We need our own thruster for the small inspection ROVs we build: an underwater brushless motor with its propeller on, ready to bolt to the frame. We'd build 2,000 a year, and parts plus labour should stay under €75 each. It runs on 12 to 24 V and has to come out at 360 rpm/V, because the controllers in the field are set up for that. Those are reversible and sensorless, with three motor leads, and they hold the phase current to 17 A. Each thruster may draw 265 W at most. I want about 30 N of steady thrust on a 24 V pack for as long as the pilot asks for it. The thruster has to take 45 N ahead or astern, and a 60 N sideways knock on the propeller hub mustn't bend anything.

It works in salt water up to 25 °C, down to 50 m, and gets rinsed afterwards. Everything live has to be good to IP68. Dealers must be able to change what wears without touching the wiring. The frame gives you two M5 bolts, 38 mm apart across the shaft, with the shaft 45 mm off the mounting face. Keep the propeller inside a 75 mm circle, the whole thing under 125 mm along the shaft, and the mass under 400 g without its metre of cable. The cable should leave on the side away from the frame. Please leave two M3 tapped points near the nose for a guard we may add later.

We're a small machine shop with a winding bench. There's money for three dedicated moulds or dies, no more, and all the wiring has to be done with an ordinary soldering iron.

## Design

**Let the water in**

At 50 m the water stands at about 0.5 MPa. A dry motor needs a rotating seal against that, in grit, and the first leak reaches the windings. A magnetic coupling avoids the leak, but adds a second set of magnets and bearings that €75 won't carry. So I let the rotor space flood and make everything live solid with resin. Pressure is then equal on both sides of every moving part. The price is that bearings run in salt water, so they become wearing parts and have to come out easily.

The rotor turns inside a fixed can. A turning outer bell would have more torque radius, but the bracket couldn't hold it and the winding's heat would have to leave through the middle. Here the stator is bonded into a 2 mm aluminium wall with water outside.

**What 17 A will turn**

360 rpm/V means 60/(2π × 360) = 0.0265 N m/A, so the controller's limit gives 0.45 N m. I drive the propeller directly, since a gearbox would need its own oil and seal.

The propeller's diameter is squeezed from both sides. I estimate that a 66 mm four-blade propeller takes 0.31 N m at 2,850 rpm and gives about 30 N. That is 93 W at the shaft, against an ideal 63 W for this disc. Torque rises with speed squared, so 0.45 N m means about 3,400 rpm and 160 W, with 40 to 45 N of thrust. A 74 mm propeller of the same shape would give 11% less thrust, because thrust for a given torque falls with diameter. A 60 mm one would spin at 4,300 rpm and take 203 W; with the copper loss that makes 295 W, over the budget. So 66 mm it is.

The stator has twelve slots and the rotor eight poles. Seventy-five sheets of 0.35 mm electrical steel make a stack 27 mm long and 35.9 mm across, and the case comes to 40 mm. A shorter, fatter 50 mm case would shade 57% of the propeller disc, against 37% now. Each tooth carries twelve turns of 0.75 mm wire, with a phase's four coils in series. I estimate 0.32 ohm hot from lead to lead, so the limit costs 17² × 0.32 = 92 W. The wire then runs at 38 A/mm², which only water cooling makes thinkable. I expect about 60 K of rise over the water, to be measured.

Eight neodymium arcs sit on a plated steel core inside a stainless sleeve 18 mm across, filled with resin. Epoxy powder and a resin skin cover the tooth tips by 0.45 mm, which leaves a running gap of 0.35 mm.

**A rotor that leaves by the tail**

Two stainless 4 × 11 × 4 mm bearings with rubber seals and grease are pressed on the shaft and slide in anodised seats. Full ceramic ones would shrug off salt, but the cost aim rules them out. The stator's resin bore is 18.7 mm and the can's tail opens to 19 mm, so the 18 mm rotor draws out with both bearings on it once the propeller, its drive dog and three M2 cover screws are off.

Thrust ahead goes through the rear bearing into the tail cover: 45 N plus 10 N of spring preload, or 18 N a screw. Astern, the wave spring closes after 0.15 mm and the front bearing takes the load. Six 2.5 mm holes in the cover flood and drain the rotor space near its wall, and a slot beside the front bearing lets water past it.

The knock decides the nose. The hub's middle is 47.5 mm ahead of the front bearing, so 60 N would put 460 MPa into the 3.98 mm shaft, whose hard-drawn 316 yields at 500. A brass bush at the front face, with a liner that leaves 0.12 mm of play, props the shaft and shortens the lever to 30.2 mm. The stress falls to 60 × 30.2 / 6.2 = 290 MPa. The same bush keeps resin off the shaft, and its liner guides the magnets into the stator at assembly. The liner goes in from the tail and is pressed only over its last 3 mm, by about 0.01 mm. I estimate that 130 N moves it, and the front bearing stands 0.8 mm behind its flange, so it can't leave while the rotor is in.

At the propeller, a stainless dog with two teeth drives a slot in the hub, and a flanged lock nut clamps the hub on it. The dog hangs on a dog-point set screw in a drilled seat, because a plain screw tip on a round shaft would have only friction against the nut's 375 N.

**Three leads, kept dry**

Joining six winding leads to each other and to the cable inside a case isn't bench work. A ring board on top of the stator joins the star point and takes each phase to a brass terminal. It is soldered and tested in the open. A moulded carrier holds it and clocks stack, board and cap to each other. The terminals rise through windows into an open well in the cap, where the three 16 AWG cores are soldered about 7 mm below the rim.

The cable leaves opposite the foot. An O-ring squeezed by 23% seals on the jacket, and a crimped sleeve that can't pass the hole takes the pull. Then one vacuum pour of epoxy, round a plug in the rotor's place, buries coils, board, terminals and cable end, so no joint between two pours crosses a live part.

**Metal, tools and mounting**

Can, cap and tail cover are turned from 6061-T6 bar and black anodised. Casting would need dies that I'd rather spend elsewhere. The can holds 15 cm³ of metal; in stainless it would add 80 g and take the thruster to 415 g. The three tools go to the lamination die (150,000 sheets a year), the board carrier and the propeller, which is glass-filled nylon.

The bracket is milled from plate: a half-round cradle, a web and a 50 × 17 mm foot. A clamp ring in two halves would need a second piece and two screws. I use one M4 screw, through foot and web into the cap. The nose curves away, so only about 9 mm of the 17 mm cradle bears on the case. A 60 N knock towards the frame, under full thrust astern, then heels the case on the front of that band and asks (60 × 38 + 45 × 20) / 4 = 795 N of the screw, or 91 MPa in its thread.

**Putting it together**

Coat and wind the stack, solder the board on, and bond the stator into the can. Draw the cable into the cap, bond the cap on, solder the cores, fit the bush and pour. Liner, spring and rotor then go in from the tail, followed by the cover. Bracket, dog, propeller and nut come last. The bracket's screw is reached from the foot face, so the thruster comes off the vehicle before its bracket does.

**Against the brief**

- 360 rpm/V: designed in, to be tested on the first winding.
- 30 N steady at 24 V: to be tested. On 12 V I expect only about 24 N.
- 265 W: to be tested, and tight. Shaft and copper make 252 W before iron, drag and cable losses. The metre of cable takes about 17² × 0.026 = 8 W, which leaves 5 W for iron and drag. Those have to be worked out before release; if they need more, a 68 mm propeller would save about 11 W for 3% of the thrust.
- Holding thrust: to be tested. There is no thermal cut-out, so the winding relies on the 17 A limit and on being under water. At that limit it stands near 85 °C in 25 °C water, and the cable ends close by. An 80 °C cable would be 5 K short there, so this one is a 105 °C type of the same size, at a somewhat higher price. On deck, a blocked propeller could leave 92 W in a case that someone picks up, so the controller must cut the drive after 2 s of stall and keep it off until the pilot lets go of the stick. A blocked rotor leaves the current in two of the three phases, and in 2 s at 92 W their 25 g of copper warms by at most 20 K. A blocked run in air has to bear that out, and controllers in the field may need new settings or replacing.
- 45 N both ways: met in the cover's screws (18 N each, or 9 MPa in a thread that takes 210) and the cap's bond (about 0.1 MPa, where a structural adhesive holds 10 or more). The blades aren't yet shown to hold it: the stress at their roots has to be worked out for nylon soaked in water. Bearing life in salt water is to be tested.
- 60 N knock: met for the shaft and the bracket's screw by the sums above. With full thrust each foot bolt sees (60 × 47 + 45 × 45) / 17 = 285 N, which puts about 80 MPa into the foot. In a knock across the foot, one arm of the cradle takes 60 × 47 / 9 = 313 N on a 20 mm lever, about 90 MPa. At the hub's front end, 7.5 mm further out, a knock puts 365 MPa into the shaft, 103 into the screw, 88 into the foot and 105 into the arm. The shaft yields at 500, 6061-T6 at about 240 and even a soft stainless screw at 210, so all four hold. The bearings are to be tested.
- IP68 at 50 m: to be tested on potted cases.
- Salt water: to be tested. There is no anode. Anodising keeps bare aluminium off stainless steel, so a deep scratch is a weak spot and rinsing matters.
- Service without touching wiring: met for propeller, bearings and bush liner, though new bearings need a puller and a press. The bush is potted in and can't be changed, and the shaft would rub on it in a knock or on worn bearings. The liner takes that wear, at the price of one more turned part. With the rotor out, a 4.8 mm rod from the front pushes it out by the tail.
- Frame: met, M5 clearance holes at 38 mm and the shaft at 45 mm.
- Propeller circle: met, about 66 mm. Length: met, 109.5 mm.
- Mass: met by estimate, 335 g without cable.
- Cable side and guard points: met; the two M3 holes lie 60° either side of the cable.
- Three tools and an ordinary iron: met.
- €75: not costed, so it stays open until parts and labour are priced at 2,000 a year, which has to come before release. Flooding instead of sealing, bar stock, standard bearings and a single pour all serve it.

The stall cut-out belongs to the controller, so the model that follows doesn't have it. I won't release the thruster until the controllers in the field are known to cut the drive that way.

design.py (build123d, millimetres) builds the pieces and their assembly, and ends with product, the parts list, where each made piece names the folder of its shop programs. Its other words: bodies: what moves as one, the first standing still; joins: how the copies of a body hold; joints: a tree, each at 0 in the pose drawn; cables: drawn only; order: each copy with the way it comes from, and how far; show: about six seconds of the product at work; stands: false if it is held, hung or bolted down; mounted: what a wall, door or bench holds; part_of: the larger machine; in_place: wound, tied or threaded where it sits; yearly: how many are made in a year; spec: the ratings, loads, sizes and flows of such a product; drives: what moves each axis; tools: tool points with their payload. Part 1 of 2:

FILE: design.py
"""Flooded brushless underwater thruster, 360 rpm/V, 12 to 24 V, with an open four-blade propeller."""
import functools
import math

from build123d import *


# Case. It stands on its tail at z = 0 with the shaft along +z, the foot toward -x and the cable toward +x.
CASE_D = 40
CAN_L = 48
CAP_L = 16
TAIL_R = 7
NOSE_R = 8.5  # the shoulder runs out at the rim of the resin well
RIM_D = 29
SEAM = 0.2  # chamfer on each side of the joint
LEAD_IN = 0.3
CAN_BORE = 36
CAN_LEDGE_D = 35  # the stack stops on this ledge
FLOOR_Z = 7.5
TAIL_BORE = 19  # the potting plug and the rotor pass through it

# Tail cover: three screws off, and the rotor comes out with both its bearings
COVER_D = 30
COVER_T = 2
COVER_L = 7
COVER_RECESS_D = COVER_D + 0.2
COVER_PILOT_D = TAIL_BORE - 0.05  # 0.02 of play once both are anodised
RELIEF_D = 9  # clears the bearing's inner ring and seal; packed with grease
RELIEF_L = 1
DRAINS = 6  # at the rotor space's wall, past the bearing: it floods, is rinsed, and drains whichever side lies down
DRAIN_D = 2.5
DRAIN_R = 8.5
COVER_SCREW_ANGLES = (90, 210, 330)
COVER_SCREW_R = 11.7
COVER_SCREW = (2, 5, 4.48, 1.3)  # ISO 10642 M2: thread, length, head, key
COVER_SCREW_SUNK = 0.15
COVER_SINK_D = COVER_SCREW[2] + 2 * COVER_SCREW_SUNK
COVER_HOLE_D = 2.4
COVER_THREAD = (2, 1.6, 3.8, 4.5)  # thread, core, tapped depth, drilled depth

# Cap, measured from the seam
SPIGOT_D = CAN_BORE - 0.08  # anodising and bond line
SPIGOT_BORE = 33
SPIGOT_L = 3.5
ROOF = -1.5  # over the board
BOSS_D = 16  # holds the front bearing; the potting plug seals on its face
BOSS_L = 7
BYPASS = (13.5, 2.5, 0.5)  # length, width and depth beyond the seat of the slot that leads water past the front bearing
KEY_SLOT_W = 3.2  # in the spigot, for the board carrier's key
WINDOW_ANGLES = (90, 150, 210, 270)  # the terminals rise through three; the resin runs down through all
WINDOW_D = 5
WELL_D = 28.5  # resin well
WELL_FLOOR = 2
BAY_D = 28  # the well's lower part, between three lugs
LUG_TIP = 10.4  # from the axis; the lugs keep the tapped holes blind
LUG_R = 5
LUG_ROOT_R = 3
LUG_TOP = 9.5
PAD_ANGLES = (-60, 60)  # sunk mounting pads
PAD_W = 6
PAD_DEPTH = 1
PAD_FROM = 1.5
PAD_CORNER = 0.8  # left by the cutter
PAD_HOLE = 6.5
PAD_THREAD = (3, 2.5, 5.5, 6.5)  # thread, core, tapped depth, drilled depth
MOUNT_ANGLE = 180  # the bracket's screw, in the middle of the band that lies in the cradle
MOUNT_AT = 4
MOUNT_THREAD = (4, 3.3, 7.1, 8.2)
CABLE_HOLE_D = 7.8  # passes a jacket of 7.5 +-0.2
CABLE_AT = 7.5
CABLE_SINK = 0.5  # lead-in
GLAND_D = 9.8  # bored behind the cable's hole: squeezes the O-ring by 23%
GLAND_X = (12.8, 17.8)
DISH = 0.9  # the resin sinks toward the bush

# Cable: style 2517, three cores
CABLE_D = 7.5
CABLE_BENDS = ((25, 12), (55, -36))  # radius, angle; the first 50 mm of its metre are drawn
CABLE_END_X = 9.5  # the jacket is roughened and ends in the resin
O_RING = (7, 1.5)  # bore, cord; seals on the jacket, and holds the resin in while it is poured
O_RING_ROOM = 1.9
CRIMP = (7, 9.4, 2)  # bore, outside and length of the sleeve as crimped; it backs the O-ring and can't pass the hole
CABLE_BORE = 5.6
CORE_D = 2.4  # 16 AWG
CORE_LAY_ANGLES = (30, 150, 270)
CORE_BEND = (7.25, 50)  # radius and angle by which each core turns aside from the bush
CORE_TAIL = 12  # free of the jacket at the controller's end

# Bush
BUSH_FLANGE_D = 9
BUSH_FLANGE_L = 1
BUSH_L = 13.8  # above the well's floor
BUSH_D = 7
BUSH_SEAT_D = 6
BUSH_SEAT_L = 2.2
BUSH_SPIGOT_D = BUSH_SEAT_D - 0.05  # anodising and bond line keep brass off aluminium
BUSH_BORE = 5  # H7, for the liner

# Bush liner: goes in from the tail after the pour, and wears in the bush's place
LINER_BORE = 4.1  # guides the rotor into the stator, and props the shaft in a knock
LINER_D = BUSH_BORE - 0.01
LINER_GRIP = (BUSH_BORE + 0.01, 3)  # p6, a light press: across, long
LINER_FLANGE = (5.7, 0.5)  # stops on the bush's rear end; the front bearing stands behind it

# Bracket
BRACKET_W = 17
AXIS_HEIGHT = 45
CRADLE_D = 50
CRADLE_BORE = CASE_D + 0.1  # off centre by half its play, so that the case lies on it at the screw
WEB_T = 12.5
FOOT_L = 50
FOOT_T = 4
FOOT_FILLET = 2
CRADLE_FILLET = 3
EDGE_BREAK = 0.3
FOOT_HOLE_D = 5.5  # ISO 273 clearance for the vehicle's M5 bolts
FOOT_HOLE_PITCH = 38
SCREW_D = MOUNT_THREAD[0]
SCREW_L = 25  # ISO 4762 M4, 1.5 diameters in the cap
SCREW_HEAD = (7, 4, 3)  # across, high, key
SCREW_HOLE_D = 4.5
COUNTERBORE_D = 7.5
COUNTERBORE_L = 6

# Stator: 12 slots, 8 poles, in star. The die interlocks the sheets and stacks them to height, within 0.2
SLOTS = 12
SHEET_T = 0.35
SHEET_PITCH = 0.36  # stacking factor 0.97
SHEETS = 75
STACK_L = SHEETS * SHEET_PITCH
STACK_Z = 11
STATOR_D = CAN_BORE - 0.1
STATOR_BORE = 19.6
TOOTH_W = 2.6
SLOT_MOUTH = 2
SLOT_LIP = 10.4  # from the axis, along the middle of the slot
SLOT_NECK = 11
SLOT_FLOOR = 16.2
SLOT_CORNER = 0.5
NOTCH_ANGLES = (60, 180, 300)  # in the rim, behind teeth; the winding repeats every 120 degrees as well
NOTCH_D = 2
DIMPLE_ANGLES = (0, 120, 240)  # half-sheared: each sheet's pegs are pressed into the next one's pits
DIMPLE_R = 16.3
DIMPLE = (1, 1.02, 0.15)  # pit, peg, height
COAT_T = 0.2  # fused epoxy powder on slots, ends and bore; the rim stays bare
COAT_D = 34.7
RESIN_BORE = 18.7  # a second skin over the coated tooth tips, 0.45 in all; the rotor runs 0.35 clear
RESIN_LEAD_IN = 1

# Winding for 360 rpm/V and 0.0265 N m/A: the four coils of a phase are wound the same way and in series;
# 0.25 ohm from lead to lead, 0.32 hot
TURNS = 12  # a tooth, in layers of six, five and one
PHASE_ANGLES = (60, 180, 300)  # each phase's first coil
COILS = SLOTS // len(PHASE_ANGLES)
COIL_STEP = 360 / COILS
COIL_ROWS = ((11.2, 1.5), (15.4, 2.2))  # radius, height of the end turns
COIL_GAP = 0.2
WIRE_D = 0.75
START_R = 11.7  # where each coil starts
END_R = 14.9  # and ends
LINK_RISE = 2.8
POST_D = 0.9  # the wire as it bends up out of a coil
LEAD_PROUD = 0.8  # trimmed above the board

# Board carrier: stands on the stack, and clocks stack, board and cap to each other
CARRIER_D = 35.7
CARRIER_BORES = (32.8, 32)  # at its foot, at the board's seat
CARRIER_H = 4.4  # to the seat: 1.2 of resin lies between the winding and the board
CARRIER_DRAFT = 1
CARRIER_LUG = (NOTCH_D - 0.2, 1.5)  # across, long
KEY_D = KEY_SLOT_W - 0.2
KEY_R = 17.3
KEY_H = 3.4  # above the seat

# Connection board and its three terminals
BOARD_D = 33.5
BOARD_PLAY = 0.1  # all round
BOARD_BORE = 17.6
BOARD_T = 1.2
LEAD_HOLE_D = 1.1  # for 0.82 over the enamel
TERMINAL_ANGLES = (90, 150, 270)
TERMINAL_R = 11.2
TERMINAL_D = 2.5
TERMINAL_TAIL = (1.6, BOARD_T + 0.4)  # across, long
TERMINAL_HOLE_D = 1.8
TERMINAL_NECK = (1.6, 2.5)  # across, long: a core is wrapped round it and soldered
TERMINAL_HEAD = 0.8
SOLDER_D = 3.4  # that joint

# Rotor: the sleeve is filled with resin under vacuum, which shuts magnets and core in; its ends take the balancing putty
POLES = 8
ROTOR_L = 28
ROTOR_CORE_D = 13.2
ROTOR_BORE = 5.03  # slides over the seat, and is pressed on the knurl up to the collar
MAGNET_BORE = 13.3
MAGNET_D = 17.4
MAGNET_ARC = 43  # each is magnetised in parallel through its thickness; north and south face outward in turn
BOND = 0.05
SLEEVE_D = 18
SLEEVE_T = 0.25
ROTOR_END = 1.5  # of resin
SLEEVE_L = ROTOR_L + 2 * ROTOR_END

# Bearings 694, 4 x 11 x 4, pressed against the shaft's shoulders and sliding in anodised seats
BEARING_D = 11
BEARING_W = 4
BEARING_SEAT_D = BEARING_D + 0.025  # H7 once anodised
INNER_RING_D = 6.2
OUTER_RING_BORE = 9.4
SEAL_SUNK = 0.25
BALL_D = 1.6
BALL_CIRCLE = 7.2
BALL_PLAY = 0.02
WAVE_SPRING = (9.2, 10.6, 0.75)  # bore, outside, fitted height; 2.5 free, 10 N. Thrust astern closes it after 0.15, the end play

# Shaft. Its bar is hard-drawn and yields at 500 MPa; 60 N sideways at the hub takes 0.6 of that
SHAFT_D = 4
JOURNAL_D = SHAFT_D + 0.005  # k5
SHAFT_SLIP_D = SHAFT_D - 0.02
CORE_SEAT_D = 5  # its end is the rear bearing's shoulder
KNURL_D = CORE_SEAT_D + 0.1  # straight knurl under the front end of the core
KNURL_L = 5
COLLAR_D = 6  # stops the core and the front bearing
COLLAR_L = 4
SHAFT_TIP_Z = 109.5
THREAD_L = 10  # M4
THREAD_PITCH = 0.7
THREAD_CHAMFER = 0.5
POINT_SEAT = (2.1, 1.15)  # drilled for the set screw's dog point: across, floor from the axis

# Drive dog and nut. The nut is run down to 0.3 N m over its own drag, which puts 11 MPa on the hub. Its 375 N, the thrust and
# the torque come to 500 N on the set screw's point: 330 MPa on the wall of its seat, 160 MPa in shear
DOG_Z = 79.5
DOG_D = 9
DOG_L = 7
DOG_TOOTH_W = 2.5
DOG_TOOTH_H = 1.5
DOG_ANGLE = -45  # from a blade
SET_SCREW_D = 3
SET_SCREW_L = 4
SET_SCREW_POINT = (2, 0.9)  # ISO 4028: across, long
NUT_FLANGE_D = 10
NUT_FLANGE_T = 1
NUT_AF = 7
NUT_HEX_H = 4.8
NUT_H = 6.3
NUT_CROWN_R = 0.7
NUT_INSERT_D = 3.92  # the nylon ring grips the thread
NUT_ANGLE = 26

# Propeller: 66 across, right-handed
BLADES = 4
PROP_ANGLE = 13
HUB_D = 11
HUB_L = 15
HUB_BORE = 4.03  # reamed after moulding
HUB_DRAFT = 1  # each way from the middle
HUB_SLOT_W = DOG_TOOTH_W + 0.3
HUB_SLOT_H = DOG_TOOTH_H + 0.3
BLADE_ROOT_R = 0.8
BLADE_EDGE_R = 0.45  # the least that the melt fills
BLADE_ROWS = (  # along the blade; middle of the leading edge y, z; of the trailing edge y, z; camber; thickness
    (3.5, -2.4, 3.2, 2.5, 13.2, 0.2, 4.0),
    (5.5, -3.9, 2.9, 2.7, 12.9, 0.5, 2.9),
    (7.5, -5.2, 2.7, 3.1, 12.7, 0.8, 2.3),
    (10, -6.8, 2.7, 3.6, 12.6, 1.1, 2.1),
    (14, -8.8, 3.0, 4.8, 12.7, 1.5, 1.9),
    (18, -10.0, 3.5, 6.5, 13.1, 1.8, 1.7),
    (22, -10.4, 4.1, 8.4, 13.8, 1.9, 1.6),
    (25, -9.9, 4.6, 9.7, 14.3, 1.8, 1.5),
    (28, -8.2, 5.4, 10.4, 14.6, 1.4, 1.4),
    (30, -6.0, 6.2, 9.8, 14.2, 1.0, 1.3),
    (31.5, -3.0, 7.3, 8.4, 13.3, 0.5, 1.2),
    (32.4, -0.2, 8.6, 6.4, 12.2, 0.2, 1.1),
    (32.8, 2.1, 9.7, 4.5, 11.0, 0.0, 1.0),
)

# Places that follow
CASE_L = CAN_L + CAP_L
NOSE_FROM = CAP_L - math.sqrt(NOSE_R**2 - (NOSE_R - (CASE_D - RIM_D) / 2) ** 2)
STACK_TOP_Z = STACK_Z + STACK_L
STACK_MID_Z = STACK_Z + STACK_L / 2
COATED_L = STACK_L + 2 * COAT_T
CARRIER_Z = STACK_TOP_Z + COAT_T
BOARD_Z = CARRIER_Z + CARRIER_H
TERMINAL_Z = BOARD_Z + BOARD_T
ROTOR_Z = STACK_MID_Z - ROTOR_L / 2
COLLAR_Z = ROTOR_Z + ROTOR_L
REAR_BEARING_Z = COVER_L - BEARING_W
FRONT_BEARING_Z = COLLAR_Z + COLLAR_L
FRONT_SEAT = FRONT_BEARING_Z + BEARING_W + WAVE_SPRING[2] - CAN_L
SHAFT_Z = REAR_BEARING_Z
BRACKET_Z = CASE_L - BRACKET_W
SCREW_Z = CAN_L + MOUNT_AT
CABLE_Z = CAN_L + CABLE_AT
CRIMP_X = GLAND_X[1] - O_RING_ROOM - CRIMP[2]
NECK_Z = CABLE_Z + CORE_D / 2
TERMINAL_L = NECK_Z + TERMINAL_NECK[1] / 2 + TERMINAL_HEAD - TERMINAL_Z
STAR_ANGLES = tuple(angle - COIL_STEP for angle in PHASE_ANGLES)  # each phase's last coil
SET_SCREW_Z = DOG_Z + DOG_L / 2
HUB_Z = DOG_Z + DOG_L
NUT_Z = HUB_Z + HUB_L
SHAFT_L = SHAFT_TIP_Z - SHAFT_Z
HALF_PITCH = math.radians(180 / SLOTS)
UP = (Align.CENTER, Align.CENTER, Align.MIN)


def polar(radius, angle, z):
    return Vector(radius * math.cos(math.radians(angle)), radius * math.sin(math.radians(angle)), z)


def radial_plane(radius, angle, z):
    """Faces outward at that place; its y runs along the shaft."""
    return Plane(polar(radius, angle, z), x_dir=polar(1, angle + 90, 0), z_dir=polar(1, angle, 0))


def rim(part, diameter, z):
    """The circular edge of that diameter about the axis, at that height."""
    return [e for e in part.edges().filter_by(GeomType.CIRCLE) if abs(e.radius - diameter / 2) < 1e-4 and (e.arc_center - Vector(0, 0, z)).length < 1e-4]


def ring_of(radius, angles, z=0):
    return [polar(radius, angle, z) for angle in angles]


def from_behind(radius, angles, z):
    """Places that face the tail."""
    return [Location(place, (180, 0, 0)) for place in ring_of(radius, angles, z)]


def make_can():
    thread, core, tapped_depth, drilled_depth = COVER_THREAD
    with BuildPart() as can:
        Cylinder(CASE_D / 2, CAN_L, align=UP)
        fillet(rim(can, CASE_D, 0), TAIL_R)
        for diameter, z in ((CAN_BORE, STACK_Z), (CAN_LEDGE_D, FLOOR_Z), (TAIL_BORE, 0)):
            with Locations((0, 0, z)):
                Cylinder(diameter / 2, CAN_L, align=UP, mode=Mode.SUBTRACT)
        Cylinder(COVER_RECESS_D / 2, COVER_T, align=UP, mode=Mode.SUBTRACT)
        chamfer(rim(can, CASE_D, CAN_L), SEAM)
        chamfer(rim(can, CAN_BORE, CAN_L) + rim(can, TAIL_BORE, COVER_T), LEAD_IN)
        with Locations(*from_behind(COVER_SCREW_R, COVER_SCREW_ANGLES, COVER_T)):
            CounterBoreHole(core / 2, thread / 2, tapped_depth, drilled_depth)
    return can.part


def make_tail_cover():
    """z = 0 is the tail; its face carries on the can's curve."""
    with BuildPart() as cover:
        Cylinder(CASE_D / 2, CAN_L, align=UP)
        fillet(rim(cover, CASE_D, 0), TAIL_R)
        Cylinder(COVER_D / 2, COVER_T, align=UP, mode=Mode.INTERSECT)
        Cylinder(COVER_PILOT_D / 2, COVER_L, align=UP)
        with Locations((0, 0, COVER_L)):
            CounterBoreHole(RELIEF_D / 2, BEARING_SEAT_D / 2, BEARING_W, BEARING_W + RELIEF_L)
        chamfer(rim(cover, COVER_PILOT_D, COVER_L) + rim(cover, BEARING_SEAT_D, COVER_L), LEAD_IN)
        with PolarLocations(DRAIN_R, DRAINS):
            Hole(DRAIN_D / 2)
        with Locations(*from_behind(COVER_SCREW_R, COVER_SCREW_ANGLES, -LEAD_IN)):
            CounterSinkHole(COVER_HOLE_D / 2, COVER_SINK_D / 2 + LEAD_IN, counter_sink_angle=90)
    return cover.part


def bay_outline():
    """The well's lower part, seen along the shaft."""
    with BuildSketch() as bay:
        Circle(BAY_D / 2)
        with Locations(*ring_of(LUG_TIP + LUG_R, (*PAD_ANGLES, MOUNT_ANGLE))):
            Circle(LUG_R, mode=Mode.SUBTRACT)
        fillet(bay.vertices().filter_by(lambda v: abs(v.Y) > 1e-4), LUG_ROOT_R)
    return bay.sketch


def make_cap():
    """z = 0 is the seam."""
    with BuildPart() as cap:
        with BuildSketch(Plane.XZ):
            with BuildLine():
                Polyline((RIM_D / 2, CAP_L), (0, CAP_L), (0, -BOSS_L), (BOSS_D / 2, -BOSS_L), (BOSS_D / 2, ROOF), (SPIGOT_BORE / 2, ROOF),
                         (SPIGOT_BORE / 2, -SPIGOT_L), (SPIGOT_D / 2, -SPIGOT_L), (SPIGOT_D / 2, 0), (CASE_D / 2, 0), (CASE_D / 2, NOSE_FROM))
                RadiusArc((RIM_D / 2, CAP_L), (CASE_D / 2, NOSE_FROM), NOSE_R)
            make_face()
        revolve(axis=Axis.Z)
        chamfer(rim(cap, CASE_D, 0), SEAM)
        with Locations(*from_behind(0, [0], -BOSS_L)):
            CounterBoreHole(BUSH_SEAT_D / 2, BEARING_SEAT_D / 2, BOSS_L + FRONT_SEAT)
        with Locations((0, 0, LUG_TOP)):
            Cylinder(WELL_D / 2, CAP_L, align=UP, mode=Mode.SUBTRACT)
        with BuildSketch(Plane.XY.offset(WELL_FLOOR)):
            add(bay_outline())
        extrude(amount=CAP_L, mode=Mode.SUBTRACT)
        chamfer(rim(cap, SPIGOT_D, -SPIGOT_L) + rim(cap, BOSS_D, -BOSS_L) + rim(cap, BEARING_SEAT_D, -BOSS_L) + rim(cap, BUSH_SEAT_D, WELL_FLOOR), LEAD_IN)
        with BuildSketch(Plane.XY.offset(FRONT_SEAT + BYPASS[2])):
            SlotOverall(*BYPASS[:2], rotation=90)
        extrude(amount=-BOSS_L, mode=Mode.SUBTRACT)
        with BuildSketch(Plane.XY.offset(ROOF)):
            with Locations((KEY_R, 0)):
                Rectangle(KEY_SLOT_W, KEY_SLOT_W)
        extrude(amount=-SPIGOT_L, mode=Mode.SUBTRACT)
        with Locations(*ring_of(TERMINAL_R, WINDOW_ANGLES, WELL_FLOOR)):
            Hole(WINDOW_D / 2, WELL_FLOOR - ROOF)
        for angle in PAD_ANGLES:
            with BuildSketch(radial_plane(CASE_D / 2 - PAD_DEPTH, angle, PAD_FROM)):
                RectangleRounded(PAD_W, CAP_L, PAD_CORNER, align=(Align.CENTER, Align.MIN))
            extrude(amount=2 * PAD_DEPTH, mode=Mode.SUBTRACT)
        tapped = [(radial_plane(CASE_D / 2 - PAD_DEPTH, angle, PAD_HOLE), PAD_THREAD) for angle in PAD_ANGLES]
        for mouth, (thread, core, tapped_depth, drilled_depth) in (*tapped, (radial_plane(CASE_D / 2, MOUNT_ANGLE, MOUNT_AT), MOUNT_THREAD)):
            with Locations(mouth):
                CounterBoreHole(core / 2, thread / 2, tapped_depth, drilled_depth)
        with Locations(radial_plane(CASE_D / 2, 0, CABLE_AT)):
            CounterSinkHole(CABLE_HOLE_D / 2, CABLE_HOLE_D / 2 + CABLE_SINK, CASE_D / 2 - GLAND_X[0], 90)
        with Locations(radial_plane(GLAND_X[0], 0, CABLE_AT)):
            Cylinder(GLAND_D / 2, GLAND_X[1] - GLAND_X[0], align=UP, mode=Mode.SUBTRACT)
    return cap.part


def make_bush():
    """z = 0 is the shoulder that stops on the well's floor."""
    with BuildPart() as bush:
        Cylinder(BUSH_D / 2, BUSH_L, align=UP)
        with Locations((0, 0, BUSH_L - BUSH_FLANGE_L)):
            Cylinder(BUSH_FLANGE_D / 2, BUSH_FLANGE_L, align=UP)
        with Locations((0, 0, -BUSH_SEAT_L)):
            Cylinder(BUSH_SPIGOT_D / 2, BUSH_SEAT_L, align=UP)
        Hole(BUSH_BORE / 2)
        chamfer(rim(bush, BUSH_SPIGOT_D, -BUSH_SEAT_L), SEAM)
        chamfer(rim(bush, BUSH_FLANGE_D, BUSH_L), SEAM)
    return bush.part


def make_bush_liner():
    """z = 0 is the shoulder that stops on the bush's rear end."""
    (grip_d, grip_l), (flange_d, flange_t), length = LINER_GRIP, LINER_FLANGE, BUSH_SEAT_L + BUSH_L
    with BuildPart() as liner:
        Cylinder(LINER_D / 2, length, align=UP)
        Cylinder(grip_d / 2, grip_l, align=UP)
        with Locations((0, 0, -flange_t)):
            Cylinder(flange_d / 2, flange_t, align=UP)
        Hole(LINER_BORE / 2)
        chamfer(rim(liner, LINER_D, length), SEAM)
        chamfer(rim(liner, LINER_BORE, -flange_t), LEAD_IN)
    return liner.part


def bracket_outline(foot_fillet=FOOT_FILLET, cradle_fillet=CRADLE_FILLET):
    with BuildSketch() as outline:
        Circle(CRADLE_D / 2)
        Rectangle(AXIS_HEIGHT, WEB_T, align=(Align.MAX, Align.CENTER))
        with Locations((-AXIS_HEIGHT, 0)):
            Rectangle(FOOT_T, FOOT_L, align=(Align.MIN, Align.CENTER))
        with Locations(((CRADLE_BORE - CASE_D) / 2, 0)):
            Circle(CRADLE_BORE / 2, mode=Mode.SUBTRACT)
        Rectangle(CRADLE_D, CRADLE_D + 2, align=(Align.MIN, Align.CENTER), mode=Mode.SUBTRACT)
        for end, radius in ((0, foot_fillet), (-1, cradle_fillet)):
            roots = outline.vertices().filter_by(lambda v: abs(abs(v.Y) - WEB_T / 2) < 1e-4)
            fillet(roots.group_by(Axis.X)[end], radius)
    return outline.sketch


def make_bracket():
    """The origin is on the motor's axis, in the rear face."""
    with BuildPart() as bracket:
        extrude(bracket_outline(), amount=BRACKET_W)
        ends = bracket.faces().filter_by(Plane.XY)
        chamfer(ends.edges(), EDGE_BREAK)
        foot = Plane((-AXIS_HEIGHT, 0, 0), x_dir=(0, -1, 0), z_dir=(-1, 0, 0))
        with Locations(foot):
            with Locations((-FOOT_HOLE_PITCH / 2, BRACKET_W / 2), (FOOT_HOLE_PITCH / 2, BRACKET_W / 2)):
                Hole(FOOT_HOLE_D / 2, FOOT_T)
            with Locations((0, SCREW_Z - BRACKET_Z)):
                CounterBoreHole(SCREW_HOLE_D / 2, COUNTERBORE_D / 2, COUNTERBORE_L, AXIS_HEIGHT)
    return bracket.part


def slot_corners(coat=0):
    """The slot on +x, between parallel-sided teeth."""
    flank = [(x, x * math.tan(HALF_PITCH) - (TOOTH_W / 2 + coat) / math.cos(HALF_PITCH)) for x in (SLOT_NECK + coat / 2, SLOT_FLOOR - coat)]
    side = [(STATOR_BORE / 2 - 1, SLOT_MOUTH / 2 - coat), (SLOT_LIP + coat / 2, SLOT_MOUTH / 2 - coat), *flank]
    return [(x, -y) for x, y in side] + side[::-1]


def stator_outline(diameter=STATOR_D, coat=0):
    """A tooth lies on +x."""
    with BuildSketch() as slot:
        Polygon(*slot_corners(coat), align=None)
        fillet(slot.vertices().group_by(Axis.X)[-1], SLOT_CORNER - coat)
    with BuildSketch() as outline:
        Circle(diameter / 2)
        Circle(STATOR_BORE / 2 - coat, mode=Mode.SUBTRACT)
        with PolarLocations(0, SLOTS, start_angle=180 / SLOTS):
            add(slot.sketch, mode=Mode.SUBTRACT)
        with Locations(*ring_of(STATOR_D / 2, NOTCH_ANGLES)):
            Circle(NOTCH_D / 2, mode=Mode.SUBTRACT)
    return outline.sketch


def make_lamination():
    pit, peg, height = DIMPLE
    with BuildPart() as lamination:
        extrude(stator_outline(), amount=SHEET_T)
        with Locations(*ring_of(DIMPLE_R, DIMPLE_ANGLES)):
            Cylinder(pit / 2, height, align=UP, mode=Mode.SUBTRACT)
        with Locations(*ring_of(DIMPLE_R, DIMPLE_ANGLES, SHEET_T)):
            Cylinder(peg / 2, height, align=UP)
    return lamination.part


def make_stack_coat():
    """The slot insulation. z = 0 is the stack's rear face."""
    with BuildPart() as coat:
        with BuildSketch(Plane.XY.offset(-COAT_T)):
            add(stator_outline(COAT_D, COAT_T))
        extrude(amount=COATED_L)
        extrude(stator_outline(), amount=STACK_L, mode=Mode.SUBTRACT)
        with Locations(*ring_of(DIMPLE_R, DIMPLE_ANGLES, STACK_L)):
            Cylinder(DIMPLE[1] / 2, DIMPLE[2], align=UP, mode=Mode.SUBTRACT)
    return coat.part


@functools.cache
def make_phase_winding():
    """One wire: start lead, four coils on every third tooth, each linked from its end to the next one's start, and star lead.
    z = 0 is the middle of the stack; the first coil lies on +x."""
    link_z = COATED_L / 2 + LINK_RISE
    with BuildPart() as coil:
        for radius, height in COIL_ROWS:
            with BuildSketch(Plane.YZ.offset(radius)):
                RectangleRounded(2 * radius * math.tan(HALF_PITCH) - COIL_GAP, COATED_L + 2 * height, height)
        loft(ruled=True)
        with Locations((START_R, 0, COATED_L / 2), (END_R, 0, COATED_L / 2)):
            Cylinder(POST_D / 2, LINK_RISE + POST_D / 2, align=UP)
        Box(CAN_BORE, TOOTH_W + 2 * COAT_T, COATED_L, mode=Mode.SUBTRACT)
    with BuildPart() as link:
        with BuildLine():
            path = ThreePointArc(polar(END_R, 0, link_z), polar((START_R + END_R) / 2, COIL_STEP / 2, link_z), polar(START_R, COIL_STEP, link_z))
        with BuildSketch(Plane(path @ 0, z_dir=path % 0)):
            Circle(WIRE_D / 2)
        sweep()
    with BuildPart() as winding:
        with PolarLocations(0, COILS):
            add(coil.part)
        with PolarLocations(0, COILS - 1, angular_range=360 - COIL_STEP):
            add(link.part)
        with Locations(polar(START_R, 0, link_z), polar(END_R, -COIL_STEP, link_z)):
            Cylinder(WIRE_D / 2, TERMINAL_Z + LEAD_PROUD - STACK_MID_Z - link_z, align=UP)
    return winding.part


def winding_places():
    return [Location((0, 0, STACK_MID_Z), (0, 0, angle)) for angle in PHASE_ANGLES]


@functools.cache
def make_board_carrier():
    """z = 0 stands on the coated stack; the key lies on +x."""
    lean, seat_r, rim_z = math.tan(math.radians(CARRIER_DRAFT)), BOARD_D / 2 + BOARD_PLAY, CARRIER_H + BOARD_T
    with BuildPart() as carrier:
        with BuildSketch(Plane.YZ):
            Polygon((CARRIER_BORES[0] / 2, 0), (CARRIER_D / 2, 0), (CARRIER_D / 2 - rim_z * lean, rim_z), (seat_r + BOARD_T * lean, rim_z),
                    (seat_r, CARRIER_H), (CARRIER_BORES[1] / 2, CARRIER_H), align=None)
        revolve(axis=Axis.Z)
        with BuildSketch(Plane.XY.offset(CARRIER_H)):
            with Locations((KEY_R, 0)):
                Circle(KEY_D / 2)
            Circle(CARRIER_D / 2 - 2 * rim_z * lean, mode=Mode.INTERSECT)
        extrude(amount=KEY_H, taper=CARRIER_DRAFT / 2)
        chamfer(carrier.faces().sort_by(Axis.Z)[-1].edges(), LEAD_IN)
        with BuildSketch():
            with Locations(*ring_of(STATOR_D / 2, NOTCH_ANGLES)):
                Circle(CARRIER_LUG[0] / 2)
            Circle(CARRIER_D / 2, mode=Mode.INTERSECT)
        extrude(amount=-CARRIER_LUG[1])
    return carrier.part


def board_outline():
    with BuildSketch() as outline:
        Circle(BOARD_D / 2)
        Circle(BOARD_BORE / 2, mode=Mode.SUBTRACT)
        with Locations((KEY_R, 0)):
            Circle(KEY_D / 2 + BOARD_PLAY, mode=Mode.SUBTRACT)
    return outline.sketch


def make_board():
    with BuildPart() as board:
        extrude(board_outline(), amount=BOARD_T)
        with Locations(*ring_of(START_R, PHASE_ANGLES), *ring_of(END_R, STAR_ANGLES)):
            Hole(LEAD_HOLE_D / 2)
        with Locations(*ring_of(TERMINAL_R, TERMINAL_ANGLES)):
            Hole(TERMINAL_HOLE_D / 2)
    return board.part


@functools.cache
def make_terminal():
    """z = 0 stands on the board."""
    with BuildPart() as terminal:
        Cylinder(TERMINAL_D / 2, TERMINAL_L, align=UP)
        with Locations((0, 0, -TERMINAL_TAIL[1])):
            Cylinder(TERMINAL_TAIL[0] / 2, TERMINAL_TAIL[1], align=UP)
        chamfer(rim(terminal, TERMINAL_D, TERMINAL_L) + rim(terminal, TERMINAL_TAIL[0], -TERMINAL_TAIL[1]), LEAD_IN)
        with BuildSketch(Plane.XY.offset(TERMINAL_L - TERMINAL_HEAD)):
            Circle(TERMINAL_D)
            Circle(TERMINAL_NECK[0] / 2, mode=Mode.SUBTRACT)
        extrude(amount=-TERMINAL_NECK[1], mode=Mode.SUBTRACT)
    return terminal.part


def cable_line():
    """The cable's centre line, from its end in the resin outward."""
    with BuildLine(Plane.XZ) as line:
        last = Line((CABLE_END_X, CABLE_Z), (CASE_D / 2 + 0.5, CABLE_Z))
        for radius, angle in CABLE_BENDS:
            last = JernArc(last @ 1, last % 1, radius, angle)
    return line.wire()


def make_cable():
    """The jacket; its three cores stand under cables. z = 0 is the can's tail."""
    with BuildPart() as cable:
        with BuildSketch(radial_plane(CABLE_END_X, 0, CABLE_Z)):
            Circle(CABLE_D / 2)
            Circle(CABLE_BORE / 2, mode=Mode.SUBTRACT)
        sweep(path=cable_line())
    return cable.part


def make_crimp_sleeve():
    bore, outside, length = CRIMP
    with BuildPart() as sleeve:
        Cylinder(outside / 2, length, align=UP)
        Hole(bore / 2)
    return sleeve.part


def make_o_ring():
    bore, cord = O_RING
    with BuildPart() as ring:
        Torus((bore + cord) / 2, cord / 2)
    return ring.part


def in_jacket(core, t):
    """Place and heading of a core at the fraction t of the cable's line."""
    line, lay = cable_line(), polar(CORE_D / math.sqrt(3) + BOND, CORE_LAY_ANGLES[core], 0)
    way = line % t
    return line @ t + Vector(-way.Z, 0, way.X) * lay.X + Vector(0, lay.Y, 0), way


def core_line(core):
    """A core from the end of the jacket, round the bush, to the neck of its terminal."""
    start, way = in_jacket(core, 0)
    radius, angle = CORE_BEND
    aside = Vector(-radius * math.sin(math.radians(angle)), math.copysign(radius * (1 - math.cos(math.radians(angle))), start.Y), 0)
    with BuildLine() as line:
        first = TangentArc(start, start + aside, tangent=-way)
        TangentArc(first @ 1, polar(TERMINAL_R, TERMINAL_ANGLES[core], NECK_Z), tangent=first % 1)
    return line.wire()


def make_potting():
    """One vacuum pour, through the well of the closed case and round a plug in the rotor's place: no joint crosses a live part.
    z = 0 is the can's tail."""
    edge, middle = (WELL_D / 2, CASE_L), (BUSH_FLANGE_D / 2, CASE_L - DISH)
    under_flange, lugs = CAN_L + WELL_FLOOR + BUSH_L - BUSH_FLANGE_L, CAN_L + LUG_TOP
    spigot, roof, boss = CAN_L - SPIGOT_L, CAN_L + ROOF, CAN_L - BOSS_L
    with BuildPart() as resin:
        with BuildSketch(Plane.XZ):
            Polygon((TAIL_BORE / 2, FLOOR_Z), (CAN_LEDGE_D / 2, FLOOR_Z), (CAN_LEDGE_D / 2, STACK_TOP_Z), (CAN_BORE / 2, STACK_TOP_Z), (CAN_BORE / 2, spigot),
                    (SPIGOT_BORE / 2, spigot), (SPIGOT_BORE / 2, roof), (BOSS_D / 2, roof), (BOSS_D / 2, boss), (RESIN_BORE / 2, boss),
                    (RESIN_BORE / 2, FLOOR_Z + RESIN_LEAD_IN), align=None)
            with BuildLine():
                Polyline(middle, (BUSH_FLANGE_D / 2, under_flange), (0, under_flange), (0, lugs), (WELL_D / 2, lugs), edge)
                TangentArc(middle, edge, tangent=(1, 0))
            make_face()
        revolve(axis=Axis.Z)
        with BuildSketch(Plane.XY.offset(CAN_L + WELL_FLOOR)):
            add(bay_outline())
        extrude(amount=LUG_TOP - WELL_FLOOR)
        with Locations(*ring_of(TERMINAL_R, WINDOW_ANGLES, roof)):
            Cylinder(WINDOW_D / 2, WELL_FLOOR - ROOF, align=UP)
        with Locations(radial_plane(GLAND_X[0], 0, CABLE_Z)):
            Cylinder(GLAND_D / 2, GLAND_X[1] - O_RING_ROOM - GLAND_X[0], align=UP)
        Hole(BUSH_D / 2)
        for outline, z, length in ((stator_outline(COAT_D, COAT_T), STACK_Z - COAT_T, COATED_L), (stator_outline(), STACK_Z, STACK_L), (board_outline(), BOARD_Z, BOARD_T)):
            with BuildSketch(Plane.XY.offset(z)):
                add(outline)
            extrude(amount=length, mode=Mode.SUBTRACT)
        with Locations(*winding_places()):
            add(make_phase_winding(), mode=Mode.SUBTRACT)
        with Locations((0, 0, CARRIER_Z)):
            add(make_board_carrier(), mode=Mode.SUBTRACT)
        with Locations(*ring_of(TERMINAL_R, TERMINAL_ANGLES, TERMINAL_Z)):
            add(make_terminal(), mode=Mode.SUBTRACT)
        with Locations(*ring_of(TERMINAL_R, TERMINAL_ANGLES, NECK_Z)):
            Cylinder(SOLDER_D / 2, SOLDER_D, mode=Mode.SUBTRACT)
        with BuildSketch(radial_plane(CABLE_END_X, 0, CABLE_Z)):
            Circle(CABLE_D / 2)
        extrude(amount=CASE_D / 2, mode=Mode.SUBTRACT)
        with Locations(radial_plane(CRIMP_X, 0, CABLE_Z)):
            add(make_crimp_sleeve(), mode=Mode.SUBTRACT)
        for core in range(len(TERMINAL_ANGLES)):
            path = core_line(core)
            with BuildSketch(Plane(path @ 0, z_dir=path % 0)):
                Circle(CORE_D / 2 + 2 * BOND)
            sweep(path=path, mode=Mode.SUBTRACT)
    return resin.part


def shaft_steps():
    """Diameters along the shaft, from its rear end: rear journal, core seat, knurl, collar, front journal, output, thread."""
    ends = [z - SHAFT_Z for z in (SHAFT_Z, COVER_L, COLLAR_Z - KNURL_L, COLLAR_Z, FRONT_BEARING_Z, FRONT_BEARING_Z + BEARING_W, SHAFT_TIP_Z - THREAD_L, SHAFT_TIP_Z)]
    return list(zip((JOURNAL_D, CORE_SEAT_D, KNURL_D, COLLAR_D, JOURNAL_D, SHAFT_SLIP_D, SHAFT_D), ends, ends[1:]))


def make_shaft():
    """z = 0 is the rear end; the set screw's seat faces +x."""
    with BuildPart() as shaft:
        for diameter, z0, z1 in shaft_steps():
            with Locations((0, 0, z0)):
                Cylinder(diameter / 2, z1 - z0, align=UP)
        chamfer(rim(shaft, JOURNAL_D, 0), LEAD_IN)
        chamfer(rim(shaft, SHAFT_D, SHAFT_L), THREAD_CHAMFER)
        with Locations(radial_plane(POINT_SEAT[1], 0, SET_SCREW_Z - SHAFT_Z)):
            Cylinder(POINT_SEAT[0] / 2, SHAFT_D, align=UP, mode=Mode.SUBTRACT)
    return shaft.part


def make_rotor_core():
    with BuildPart() as core:
        Cylinder(ROTOR_CORE_D / 2, ROTOR_L, align=UP)
        Hole(ROTOR_BORE / 2)
        chamfer(core.edges().filter_by(GeomType.CIRCLE), LEAD_IN)
    return core.part


def make_magnet():
    with BuildPart() as magnet:
        with BuildSketch(Plane.XZ.rotated((0, 0, -MAGNET_ARC / 2))):
            with Locations((MAGNET_BORE / 2, BOND)):
                Rectangle((MAGNET_D - MAGNET_BORE) / 2, ROTOR_L - 2 * BOND, align=Align.MIN)
        revolve(axis=Axis.Z, revolution_arc=MAGNET_ARC)
    return magnet.part


def make_rotor_sleeve():
    with BuildPart() as sleeve:
        Cylinder(SLEEVE_D / 2, SLEEVE_L, align=UP)
        Hole(SLEEVE_D / 2 - SLEEVE_T)
    return sleeve.part


def make_rotor_resin():
    """All that magnets, core and shaft leave free in the sleeve. z = 0 is the core's rear face."""
    with BuildPart() as resin:
        with Locations((0, 0, -ROTOR_END)):
            Cylinder(SLEEVE_D / 2 - SLEEVE_T, SLEEVE_L, align=UP)
        Hole(CORE_SEAT_D / 2)
        Cylinder(COLLAR_D / 2, SLEEVE_L, align=UP, mode=Mode.SUBTRACT)
        Cylinder(MAGNET_BORE / 2, ROTOR_L, align=UP, mode=Mode.SUBTRACT)
        with PolarLocations(0, POLES):
            add(make_magnet(), mode=Mode.SUBTRACT)
    return resin.part


def make_wave_spring():
    bore, outside, height = WAVE_SPRING
    with BuildPart() as spring:
        Cylinder(outside / 2, height, align=UP)
        Hole(bore / 2)
    return spring.part


def make_bearing_inner_ring():
    with BuildPart() as ring:
        Cylinder(INNER_RING_D / 2, BEARING_W, align=UP)
        Hole(SHAFT_D / 2)
        with Locations((0, 0, BEARING_W / 2)):
            Torus(BALL_CIRCLE / 2, BALL_D / 2 + BALL_PLAY, mode=Mode.SUBTRACT)
    return ring.part


def make_bearing_outer_ring():
    # One solid with its balls and seals
    with BuildPart() as ring:
        Cylinder(BEARING_D / 2, BEARING_W, align=UP)
        chamfer(ring.edges().filter_by(GeomType.CIRCLE), SEAM)
        with Locations((0, 0, 0), (0, 0, BEARING_W - SEAL_SUNK)):
            Cylinder(OUTER_RING_BORE / 2, SEAL_SUNK, align=UP, mode=Mode.SUBTRACT)
        Hole(INNER_RING_D / 2 + BOND)
        with Locations((0, 0, BEARING_W / 2)):
            Torus(BALL_CIRCLE / 2, BALL_D / 2)
    return ring.part


def make_drive_dog():
    """The two teeth and the set screw lie along x."""
    with BuildPart() as dog:
        Cylinder(DOG_D / 2, DOG_L + DOG_TOOTH_H, align=UP)
        Hole(SHAFT_D / 2)
        chamfer(rim(dog, DOG_D, 0) + rim(dog, SHAFT_D, 0) + rim(dog, DOG_D, DOG_L + DOG_TOOTH_H), LEAD_IN)
        with BuildSketch(Plane.XY.offset(DOG_L)):
            Circle(DOG_D)
            Rectangle(2 * DOG_D, DOG_TOOTH_W, mode=Mode.SUBTRACT)
        extrude(amount=DOG_TOOTH_H, mode=Mode.SUBTRACT)
        with BuildSketch(radial_plane(0, 0, DOG_L / 2)):
            Circle(SET_SCREW_D / 2)
        extrude(amount=DOG_D, mode=Mode.SUBTRACT)
    return dog.part


def edge_radius(row):
    return max(BLADE_EDGE_R, row[-1] / 4)


def blade_curve(row, side):
    """Control points of a section's parabola: side 1 is the pressure face, -1 the back, 0 the mean line."""
    _, y0, z0, y1, z1, camber, thickness = row
    lead, trail = Vector(y0, z0), Vector(y1, z1)
    square = lambda way: Vector(-way.Y, way.X).normalized()
    middle = (lead + trail) / 2 - square(trail - lead) * 2 * camber
    edge = edge_radius(row)
    return [lead + square(middle - lead) * side * edge, middle + square(trail - lead) * side * (thickness - edge), trail + square(trail - middle) * side * edge]


def make_propeller():
    """z = 0 lies on the dog; a blade points along +x."""
    with BuildPart() as blade:
        for row in BLADE_ROWS:
            back, mean, face = (blade_curve(row, side) for side in (-1, 0, 1))
            with BuildSketch(Plane.YZ.offset(row[0])):
                with BuildLine():
                    Bezier(*back)
                    Bezier(*face)
                    for end in (0, -1):
                        ThreePointArc(back[end], mean[end] + (mean[end] - mean[1]).normalized() * edge_radius(row), face[end])
                make_face()
        loft()
    end_r = HUB_D / 2 - HUB_L / 2 * math.tan(math.radians(HUB_DRAFT))
    with BuildPart() as propeller:
        with BuildSketch(Plane.XZ.rotated((0, 0, DOG_ANGLE))):
            Polygon((0, 0), (end_r, 0), (HUB_D / 2, HUB_L / 2), (end_r, HUB_L), (0, HUB_L), align=None)
        revolve(axis=Axis.Z)
        fillet(rim(propeller, 2 * end_r, HUB_L), LEAD_IN)
        with PolarLocations(0, BLADES):
            add(blade.part)
        hub = propeller.faces().filter_by(GeomType.CONE).edges()
        fillet([e for e in hub if e.geom_type == GeomType.BSPLINE], BLADE_ROOT_R)
        Hole(HUB_BORE / 2)
        chamfer(rim(propeller, HUB_BORE, 0), LEAD_IN)
        Box(2 * HUB_D, HUB_SLOT_W, HUB_SLOT_H, rotation=(0, 0, DOG_ANGLE), align=UP, mode=Mode.SUBTRACT)
    return propeller.part


def make_lock_nut():
    corner_r = NUT_AF / math.sqrt(3)
    with BuildPart() as nut:
        with BuildSketch():
            RegularPolygon(corner_r, 6)
        extrude(amount=NUT_HEX_H)
        with BuildSketch(Plane.XZ):
            Polygon((0, 0), (corner_r + SEAM, 0), (corner_r + SEAM, NUT_HEX_H - 0.5), (NUT_AF / 2 - BOND, NUT_HEX_H), (0, NUT_HEX_H), align=None)
        revolve(axis=Axis.Z, mode=Mode.INTERSECT)
        Cylinder(NUT_FLANGE_D / 2, NUT_FLANGE_T, align=UP)
        Cylinder(NUT_AF / 2 - BOND, NUT_H, align=UP)
        fillet(rim(nut, NUT_AF - 2 * BOND, NUT_H), NUT_CROWN_R)
        fillet(rim(nut, NUT_FLANGE_D, NUT_FLANGE_T), LEAD_IN)
        with Locations((0, 0, NUT_H)):
            CounterBoreHole(NUT_INSERT_D / 2, SHAFT_D / 2 + 0.5, LEAD_IN)
        Cylinder(SHAFT_D / 2, NUT_HEX_H, align=UP, mode=Mode.SUBTRACT)
    return nut.part


def make_set_screw():
    point_d, point_l = SET_SCREW_POINT
    with BuildPart() as screw:
        with Locations((0, 0, point_l - SET_SCREW_L)):
            Cylinder(SET_SCREW_D / 2, SET_SCREW_L - point_l, align=UP)
        chamfer(screw.edges().filter_by(GeomType.CIRCLE), LEAD_IN)
        with Locations((0, 0, -SET_SCREW_L)):
            Cylinder(point_d / 2, point_l, align=UP)
        with BuildSketch():
            RegularPolygon(0.75, 6, major_radius=False)
        extrude(amount=-1.2, mode=Mode.SUBTRACT)
    return screw.part


def make_cover_screw():
    thread, length, head, key = COVER_SCREW
    head_h = (head - thread) / 2
    with BuildPart() as screw:
        with Locations((0, 0, -length)):
            Cylinder(thread / 2, length, align=UP)
        chamfer(rim(screw, thread, -length), SEAM)
        with Locations((0, 0, -head_h)):
            Cone(thread / 2, head / 2, head_h, align=UP)
        with BuildSketch():
            RegularPolygon(key / 2, 6, major_radius=False)
        extrude(amount=-0.8, mode=Mode.SUBTRACT)
    return screw.part


def make_bracket_screw():
    head_d, head_h, key = SCREW_HEAD
    with BuildPart() as screw:
        Cylinder(head_d / 2, head_h, align=UP)
        with Locations((0, 0, -SCREW_L)):
            Cylinder(SCREW_D / 2, SCREW_L, align=UP)
        chamfer(rim(screw, head_d, head_h) + rim(screw, SCREW_D, -SCREW_L), LEAD_IN)
        with BuildSketch(Plane.XY.offset(head_h)):
            RegularPolygon(key / 2, 6, major_radius=False)
        extrude(amount=-head_h / 2, mode=Mode.SUBTRACT)
    return screw.part

if __name__ == "__main__":
    lamination, magnet, cover_screw = make_lamination(), make_magnet(), make_cover_screw()
    inner_ring, outer_ring = make_bearing_inner_ring(), make_bearing_outer_ring()
    keyed = Rot(0, 0, PROP_ANGLE + DOG_ANGLE)
    assembly = Compound(children=[
        Location((0, 0, 0)) * make_can(),  # Can-1
        Location((0, 0, CAN_L)) * make_cap(),  # Cap-1
        Location((0, 0, 0)) * make_tail_cover(),  # Tail cover-1
        *[place * cover_screw for place in from_behind(COVER_SCREW_R, COVER_SCREW_ANGLES, COVER_SCREW_SUNK)],  # Cover screw
        Location((0, 0, CAN_L + WELL_FLOOR)) * make_bush(),  # Bush-1
        Location((0, 0, CAN_L + WELL_FLOOR - BUSH_SEAT_L)) * make_bush_liner(),  # Bush liner-1
        Location((0, 0, 0)) * make_cable(),  # Cable-1
        Location((GLAND_X[1] - O_RING[1] / 2, 0, CABLE_Z), (0, 90, 0)) * make_o_ring(),  # Cable O-ring-1
        Location((CRIMP_X, 0, CABLE_Z), (0, 90, 0)) * make_crimp_sleeve(),  # Crimp sleeve-1
        Location((0, 0, BRACKET_Z)) * make_bracket(),  # Bracket-1
        Location((COUNTERBORE_L - AXIS_HEIGHT, 0, SCREW_Z), (0, -90, 0)) * make_bracket_screw(),  # Bracket screw-1
        *[Location((0, 0, STACK_Z + k * SHEET_PITCH)) * lamination for k in range(SHEETS)],  # Lamination
        Location((0, 0, STACK_Z)) * make_stack_coat(),  # Stack coat-1
        *[place * make_phase_winding() for place in winding_places()],  # Phase winding
        Location((0, 0, CARRIER_Z)) * make_board_carrier(),  # Board carrier-1
        Location((0, 0, BOARD_Z)) * make_board(),  # Connection board-1
        *[Location(place) * make_terminal() for place in ring_of(TERMINAL_R, TERMINAL_ANGLES, TERMINAL_Z)],  # Terminal
        Location((0, 0, 0)) * make_potting(),  # Potting-1
        Location((0, 0, FRONT_BEARING_Z + BEARING_W)) * make_wave_spring(),  # Wave spring-1
        *[Location((0, 0, z)) * outer_ring for z in (REAR_BEARING_Z, FRONT_BEARING_Z)],  # Bearing outer ring
        *[Location((0, 0, z)) * inner_ring for z in (REAR_BEARING_Z, FRONT_BEARING_Z)],  # Bearing inner ring
        keyed * Location((0, 0, SHAFT_Z)) * make_shaft(),  # Shaft-1
        Location((0, 0, ROTOR_Z)) * make_rotor_core(),  # Rotor core-1
        *[Location((0, 0, ROTOR_Z), (0, 0, k * 360 / POLES)) * magnet for k in range(POLES)],  # Magnet
        Location((0, 0, ROTOR_Z - ROTOR_END)) * make_rotor_sleeve(),  # Rotor sleeve-1
        Location((0, 0, ROTOR_Z)) * make_rotor_resin(),  # Rotor resin-1
        keyed * Location((0, 0, DOG_Z)) * make_drive_dog(),  # Drive dog-1
        keyed * Location((POINT_SEAT[1] + SET_SCREW_L, 0, SET_SCREW_Z), (0, 90, 0)) * make_set_screw(),  # Set screw-1
        Location((0, 0, HUB_Z), (0, 0, PROP_ANGLE)) * make_propeller(),  # Propeller-1
        Location((0, 0, NUT_Z), (0, 0, NUT_ANGLE)) * make_lock_nut(),  # Lock nut-1
    ])


def copies(name, count):
    return [f"{name}-{k + 1}" for k in range(count)]


def put(names, way=(0, 0, 1), travel=40):
    return {"put": [names] if isinstance(names, str) else names, "from": list(way), "travel": travel}


def conductor(d, finish, points):
    return {"d": d, "finish": finish, "through": [["case", list(place), list(way)] for place, way in points]}


def core_points(core):
    """From its terminal, through the jacket, to the stripped end that goes to the controller."""
    line, (end, way) = core_line(core), in_jacket(core, 1)
    spread = (end - cable_line() @ 1) * 1.5
    return [*((line @ t, -(line % t)) for t in (1, 0.8, 0.6, 0.4, 0.2)), *(in_jacket(core, k / 8) for k in range(9)), (end + way * CORE_TAIL + spread, way * CORE_TAIL + spread * 2)]


LAMINATIONS, WINDINGS, TERMINALS, MAGNETS = copies("Lamination", SHEETS), copies("Phase winding", 3), copies("Terminal", 3), copies("Magnet", POLES)
BEARING = "stainless ball bearing S694-2RS 4x11x4, rubber-sealed, marine grease"
RESIN = "black epoxy potting resin, 130 C, vacuum-poured"
DOWN = (0, 0, -1)
TOP_RPM = 8450
TORQUE_AN_AMP = 0.0265
RATED_AMPS, LIMIT_AMPS = 11.6, 17
RATED_TORQUE, PEAK_TORQUE = (round(amps * TORQUE_AN_AMP, 2) for amps in (RATED_AMPS, LIMIT_AMPS))

product = {
    "name": "Underwater brushless thruster, 360 rpm/V, 12 to 24 V",
    "yearly": 2000,
    "pieces": {
        "Can": {"folder": "can", "material": "aluminium 6061-T6", "finish": "black anodised"},
        "Cap": {"folder": "cap", "material": "aluminium 6061-T6", "finish": "black anodised"},
        "Tail cover": {"folder": "tail_cover", "material": "aluminium 6061-T6", "finish": "black anodised"},
        "Bracket": {"folder": "bracket", "material": "aluminium 6061-T6", "finish": "black anodised"},
        "Bush": {"folder": "bush", "material": "brass C360", "finish": "brass"},
        "Bush liner": {"folder": "bush_liner", "material": "brass C360", "finish": "brass"},
        "Lamination": {"folder": "lamination", "material": "electrical steel M270-35A", "finish": "phosphated steel"},
        "Board carrier": {"folder": "board_carrier", "material": "PBT-GF30", "finish": "white plastic"},
        "Terminal": {"folder": "terminal", "material": "brass C360", "finish": "tin"},
        "Connection board": {"folder": "connection_board", "material": "FR4", "finish": "green plastic"},
        "Shaft": {"folder": "shaft", "material": "stainless steel 316", "finish": "stainless steel",  # hard-drawn, +C800
                  "threads": [{"male": True, "d": SHAFT_D, "pitch": THREAD_PITCH, "from": [0, 0, SHAFT_L], "to": [0, 0, SHAFT_L - THREAD_L]}]},
        "Rotor core": {"folder": "rotor_core", "material": "free-cutting steel 11SMnPb30", "finish": "nickel"},
        "Rotor sleeve": {"folder": "rotor_sleeve", "material": "stainless steel 316", "finish": "stainless steel"},
        "Drive dog": {"folder": "drive_dog", "material": "stainless steel 316", "finish": "stainless steel"},
        "Propeller": {"folder": "propeller", "material": "PA6-GF30", "finish": "glossy black plastic"},
        "Phase winding": {"bought": f"enamelled copper wire {WIRE_D} mm, class 180, motor winding of {COILS} x {TURNS} turns in series, 24 V 17 A", "material": "copper", "finish": "copper", "grams": 12.5},
        "Stack coat": {"bought": "insulating epoxy coating powder for stator slots, class F", "material": "epoxy", "finish": "green plastic", "grams": 2.5},
        "Potting": {"bought": RESIN, "material": "epoxy", "finish": "glossy black plastic", "grams": 22},
        "Rotor resin": {"bought": RESIN, "material": "epoxy", "finish": "black plastic", "grams": 1.2},
        "Magnet": {"bought": "NdFeB N42SH rotor arc magnet 17.4 x 13.3 x 27.9, 43 degrees, nickel-plated", "material": "neodymium", "finish": "nickel", "grams": 2.5},
        "Bearing outer ring": {"bought": BEARING, "material": "stainless steel", "finish": "stainless steel", "grams": 1.2},
        "Bearing inner ring": {"bought": BEARING, "material": "stainless steel", "finish": "stainless steel", "grams": 0.5},
        "Cable": {"bought": "PVC cable style 2517, 3 x 16 AWG, 300 V, 105 C", "material": "soft PVC", "finish": "black rubber", "grams": 4},  # its jacket
        "Crimp sleeve": {"bought": "brass strain-relief crimp sleeve for 7.5 mm cable", "material": "brass", "finish": "brass", "grams": 0.5},
        "Cable O-ring": {"bought": "ORING 7x1.5", "material": "rubber NBR", "finish": "black rubber"},
        "Wave spring": {"bought": "stainless wave spring washer for an 11 mm bearing, three turns, 10 N", "material": "stainless steel", "finish": "stainless steel", "grams": 0.1},
        "Set screw": {"bought": "dog-point set screw ISO 4028 M3x4, black stainless", "material": "stainless steel", "finish": "blackened steel", "grams": 0.15,
                      "threads": [{"male": True, "d": SET_SCREW_D, "pitch": 0.5, "from": [0, 0, 0], "to": [0, 0, SET_SCREW_POINT[1] - SET_SCREW_L]}]},
        "Cover screw": {"bought": "ISO10642 M2x5", "material": "stainless steel", "finish": "stainless steel"},
        "Bracket screw": {"bought": "ISO4762 M4x25", "material": "stainless steel", "finish": "stainless steel"},
        "Lock nut": {"bought": "flanged nylon-insert lock nut M4, black stainless", "material": "stainless steel", "finish": "blackened steel", "grams": 1.5,
                     "threads": [{"male": False, "d": SHAFT_D, "pitch": THREAD_PITCH, "from": [0, 0, 0], "to": [0, 0, NUT_H - LEAD_IN]}]},
    },
    "bodies": {
        "case": ["Can-1", "Cap-1", "Bracket-1"],
        "rotor": ["Shaft-1", "Rotor core-1", *MAGNETS, "Rotor sleeve-1", "Rotor resin-1", *copies("Bearing inner ring", 2),
                  "Drive dog-1", "Set screw-1", "Propeller-1", "Lock nut-1"],
    },
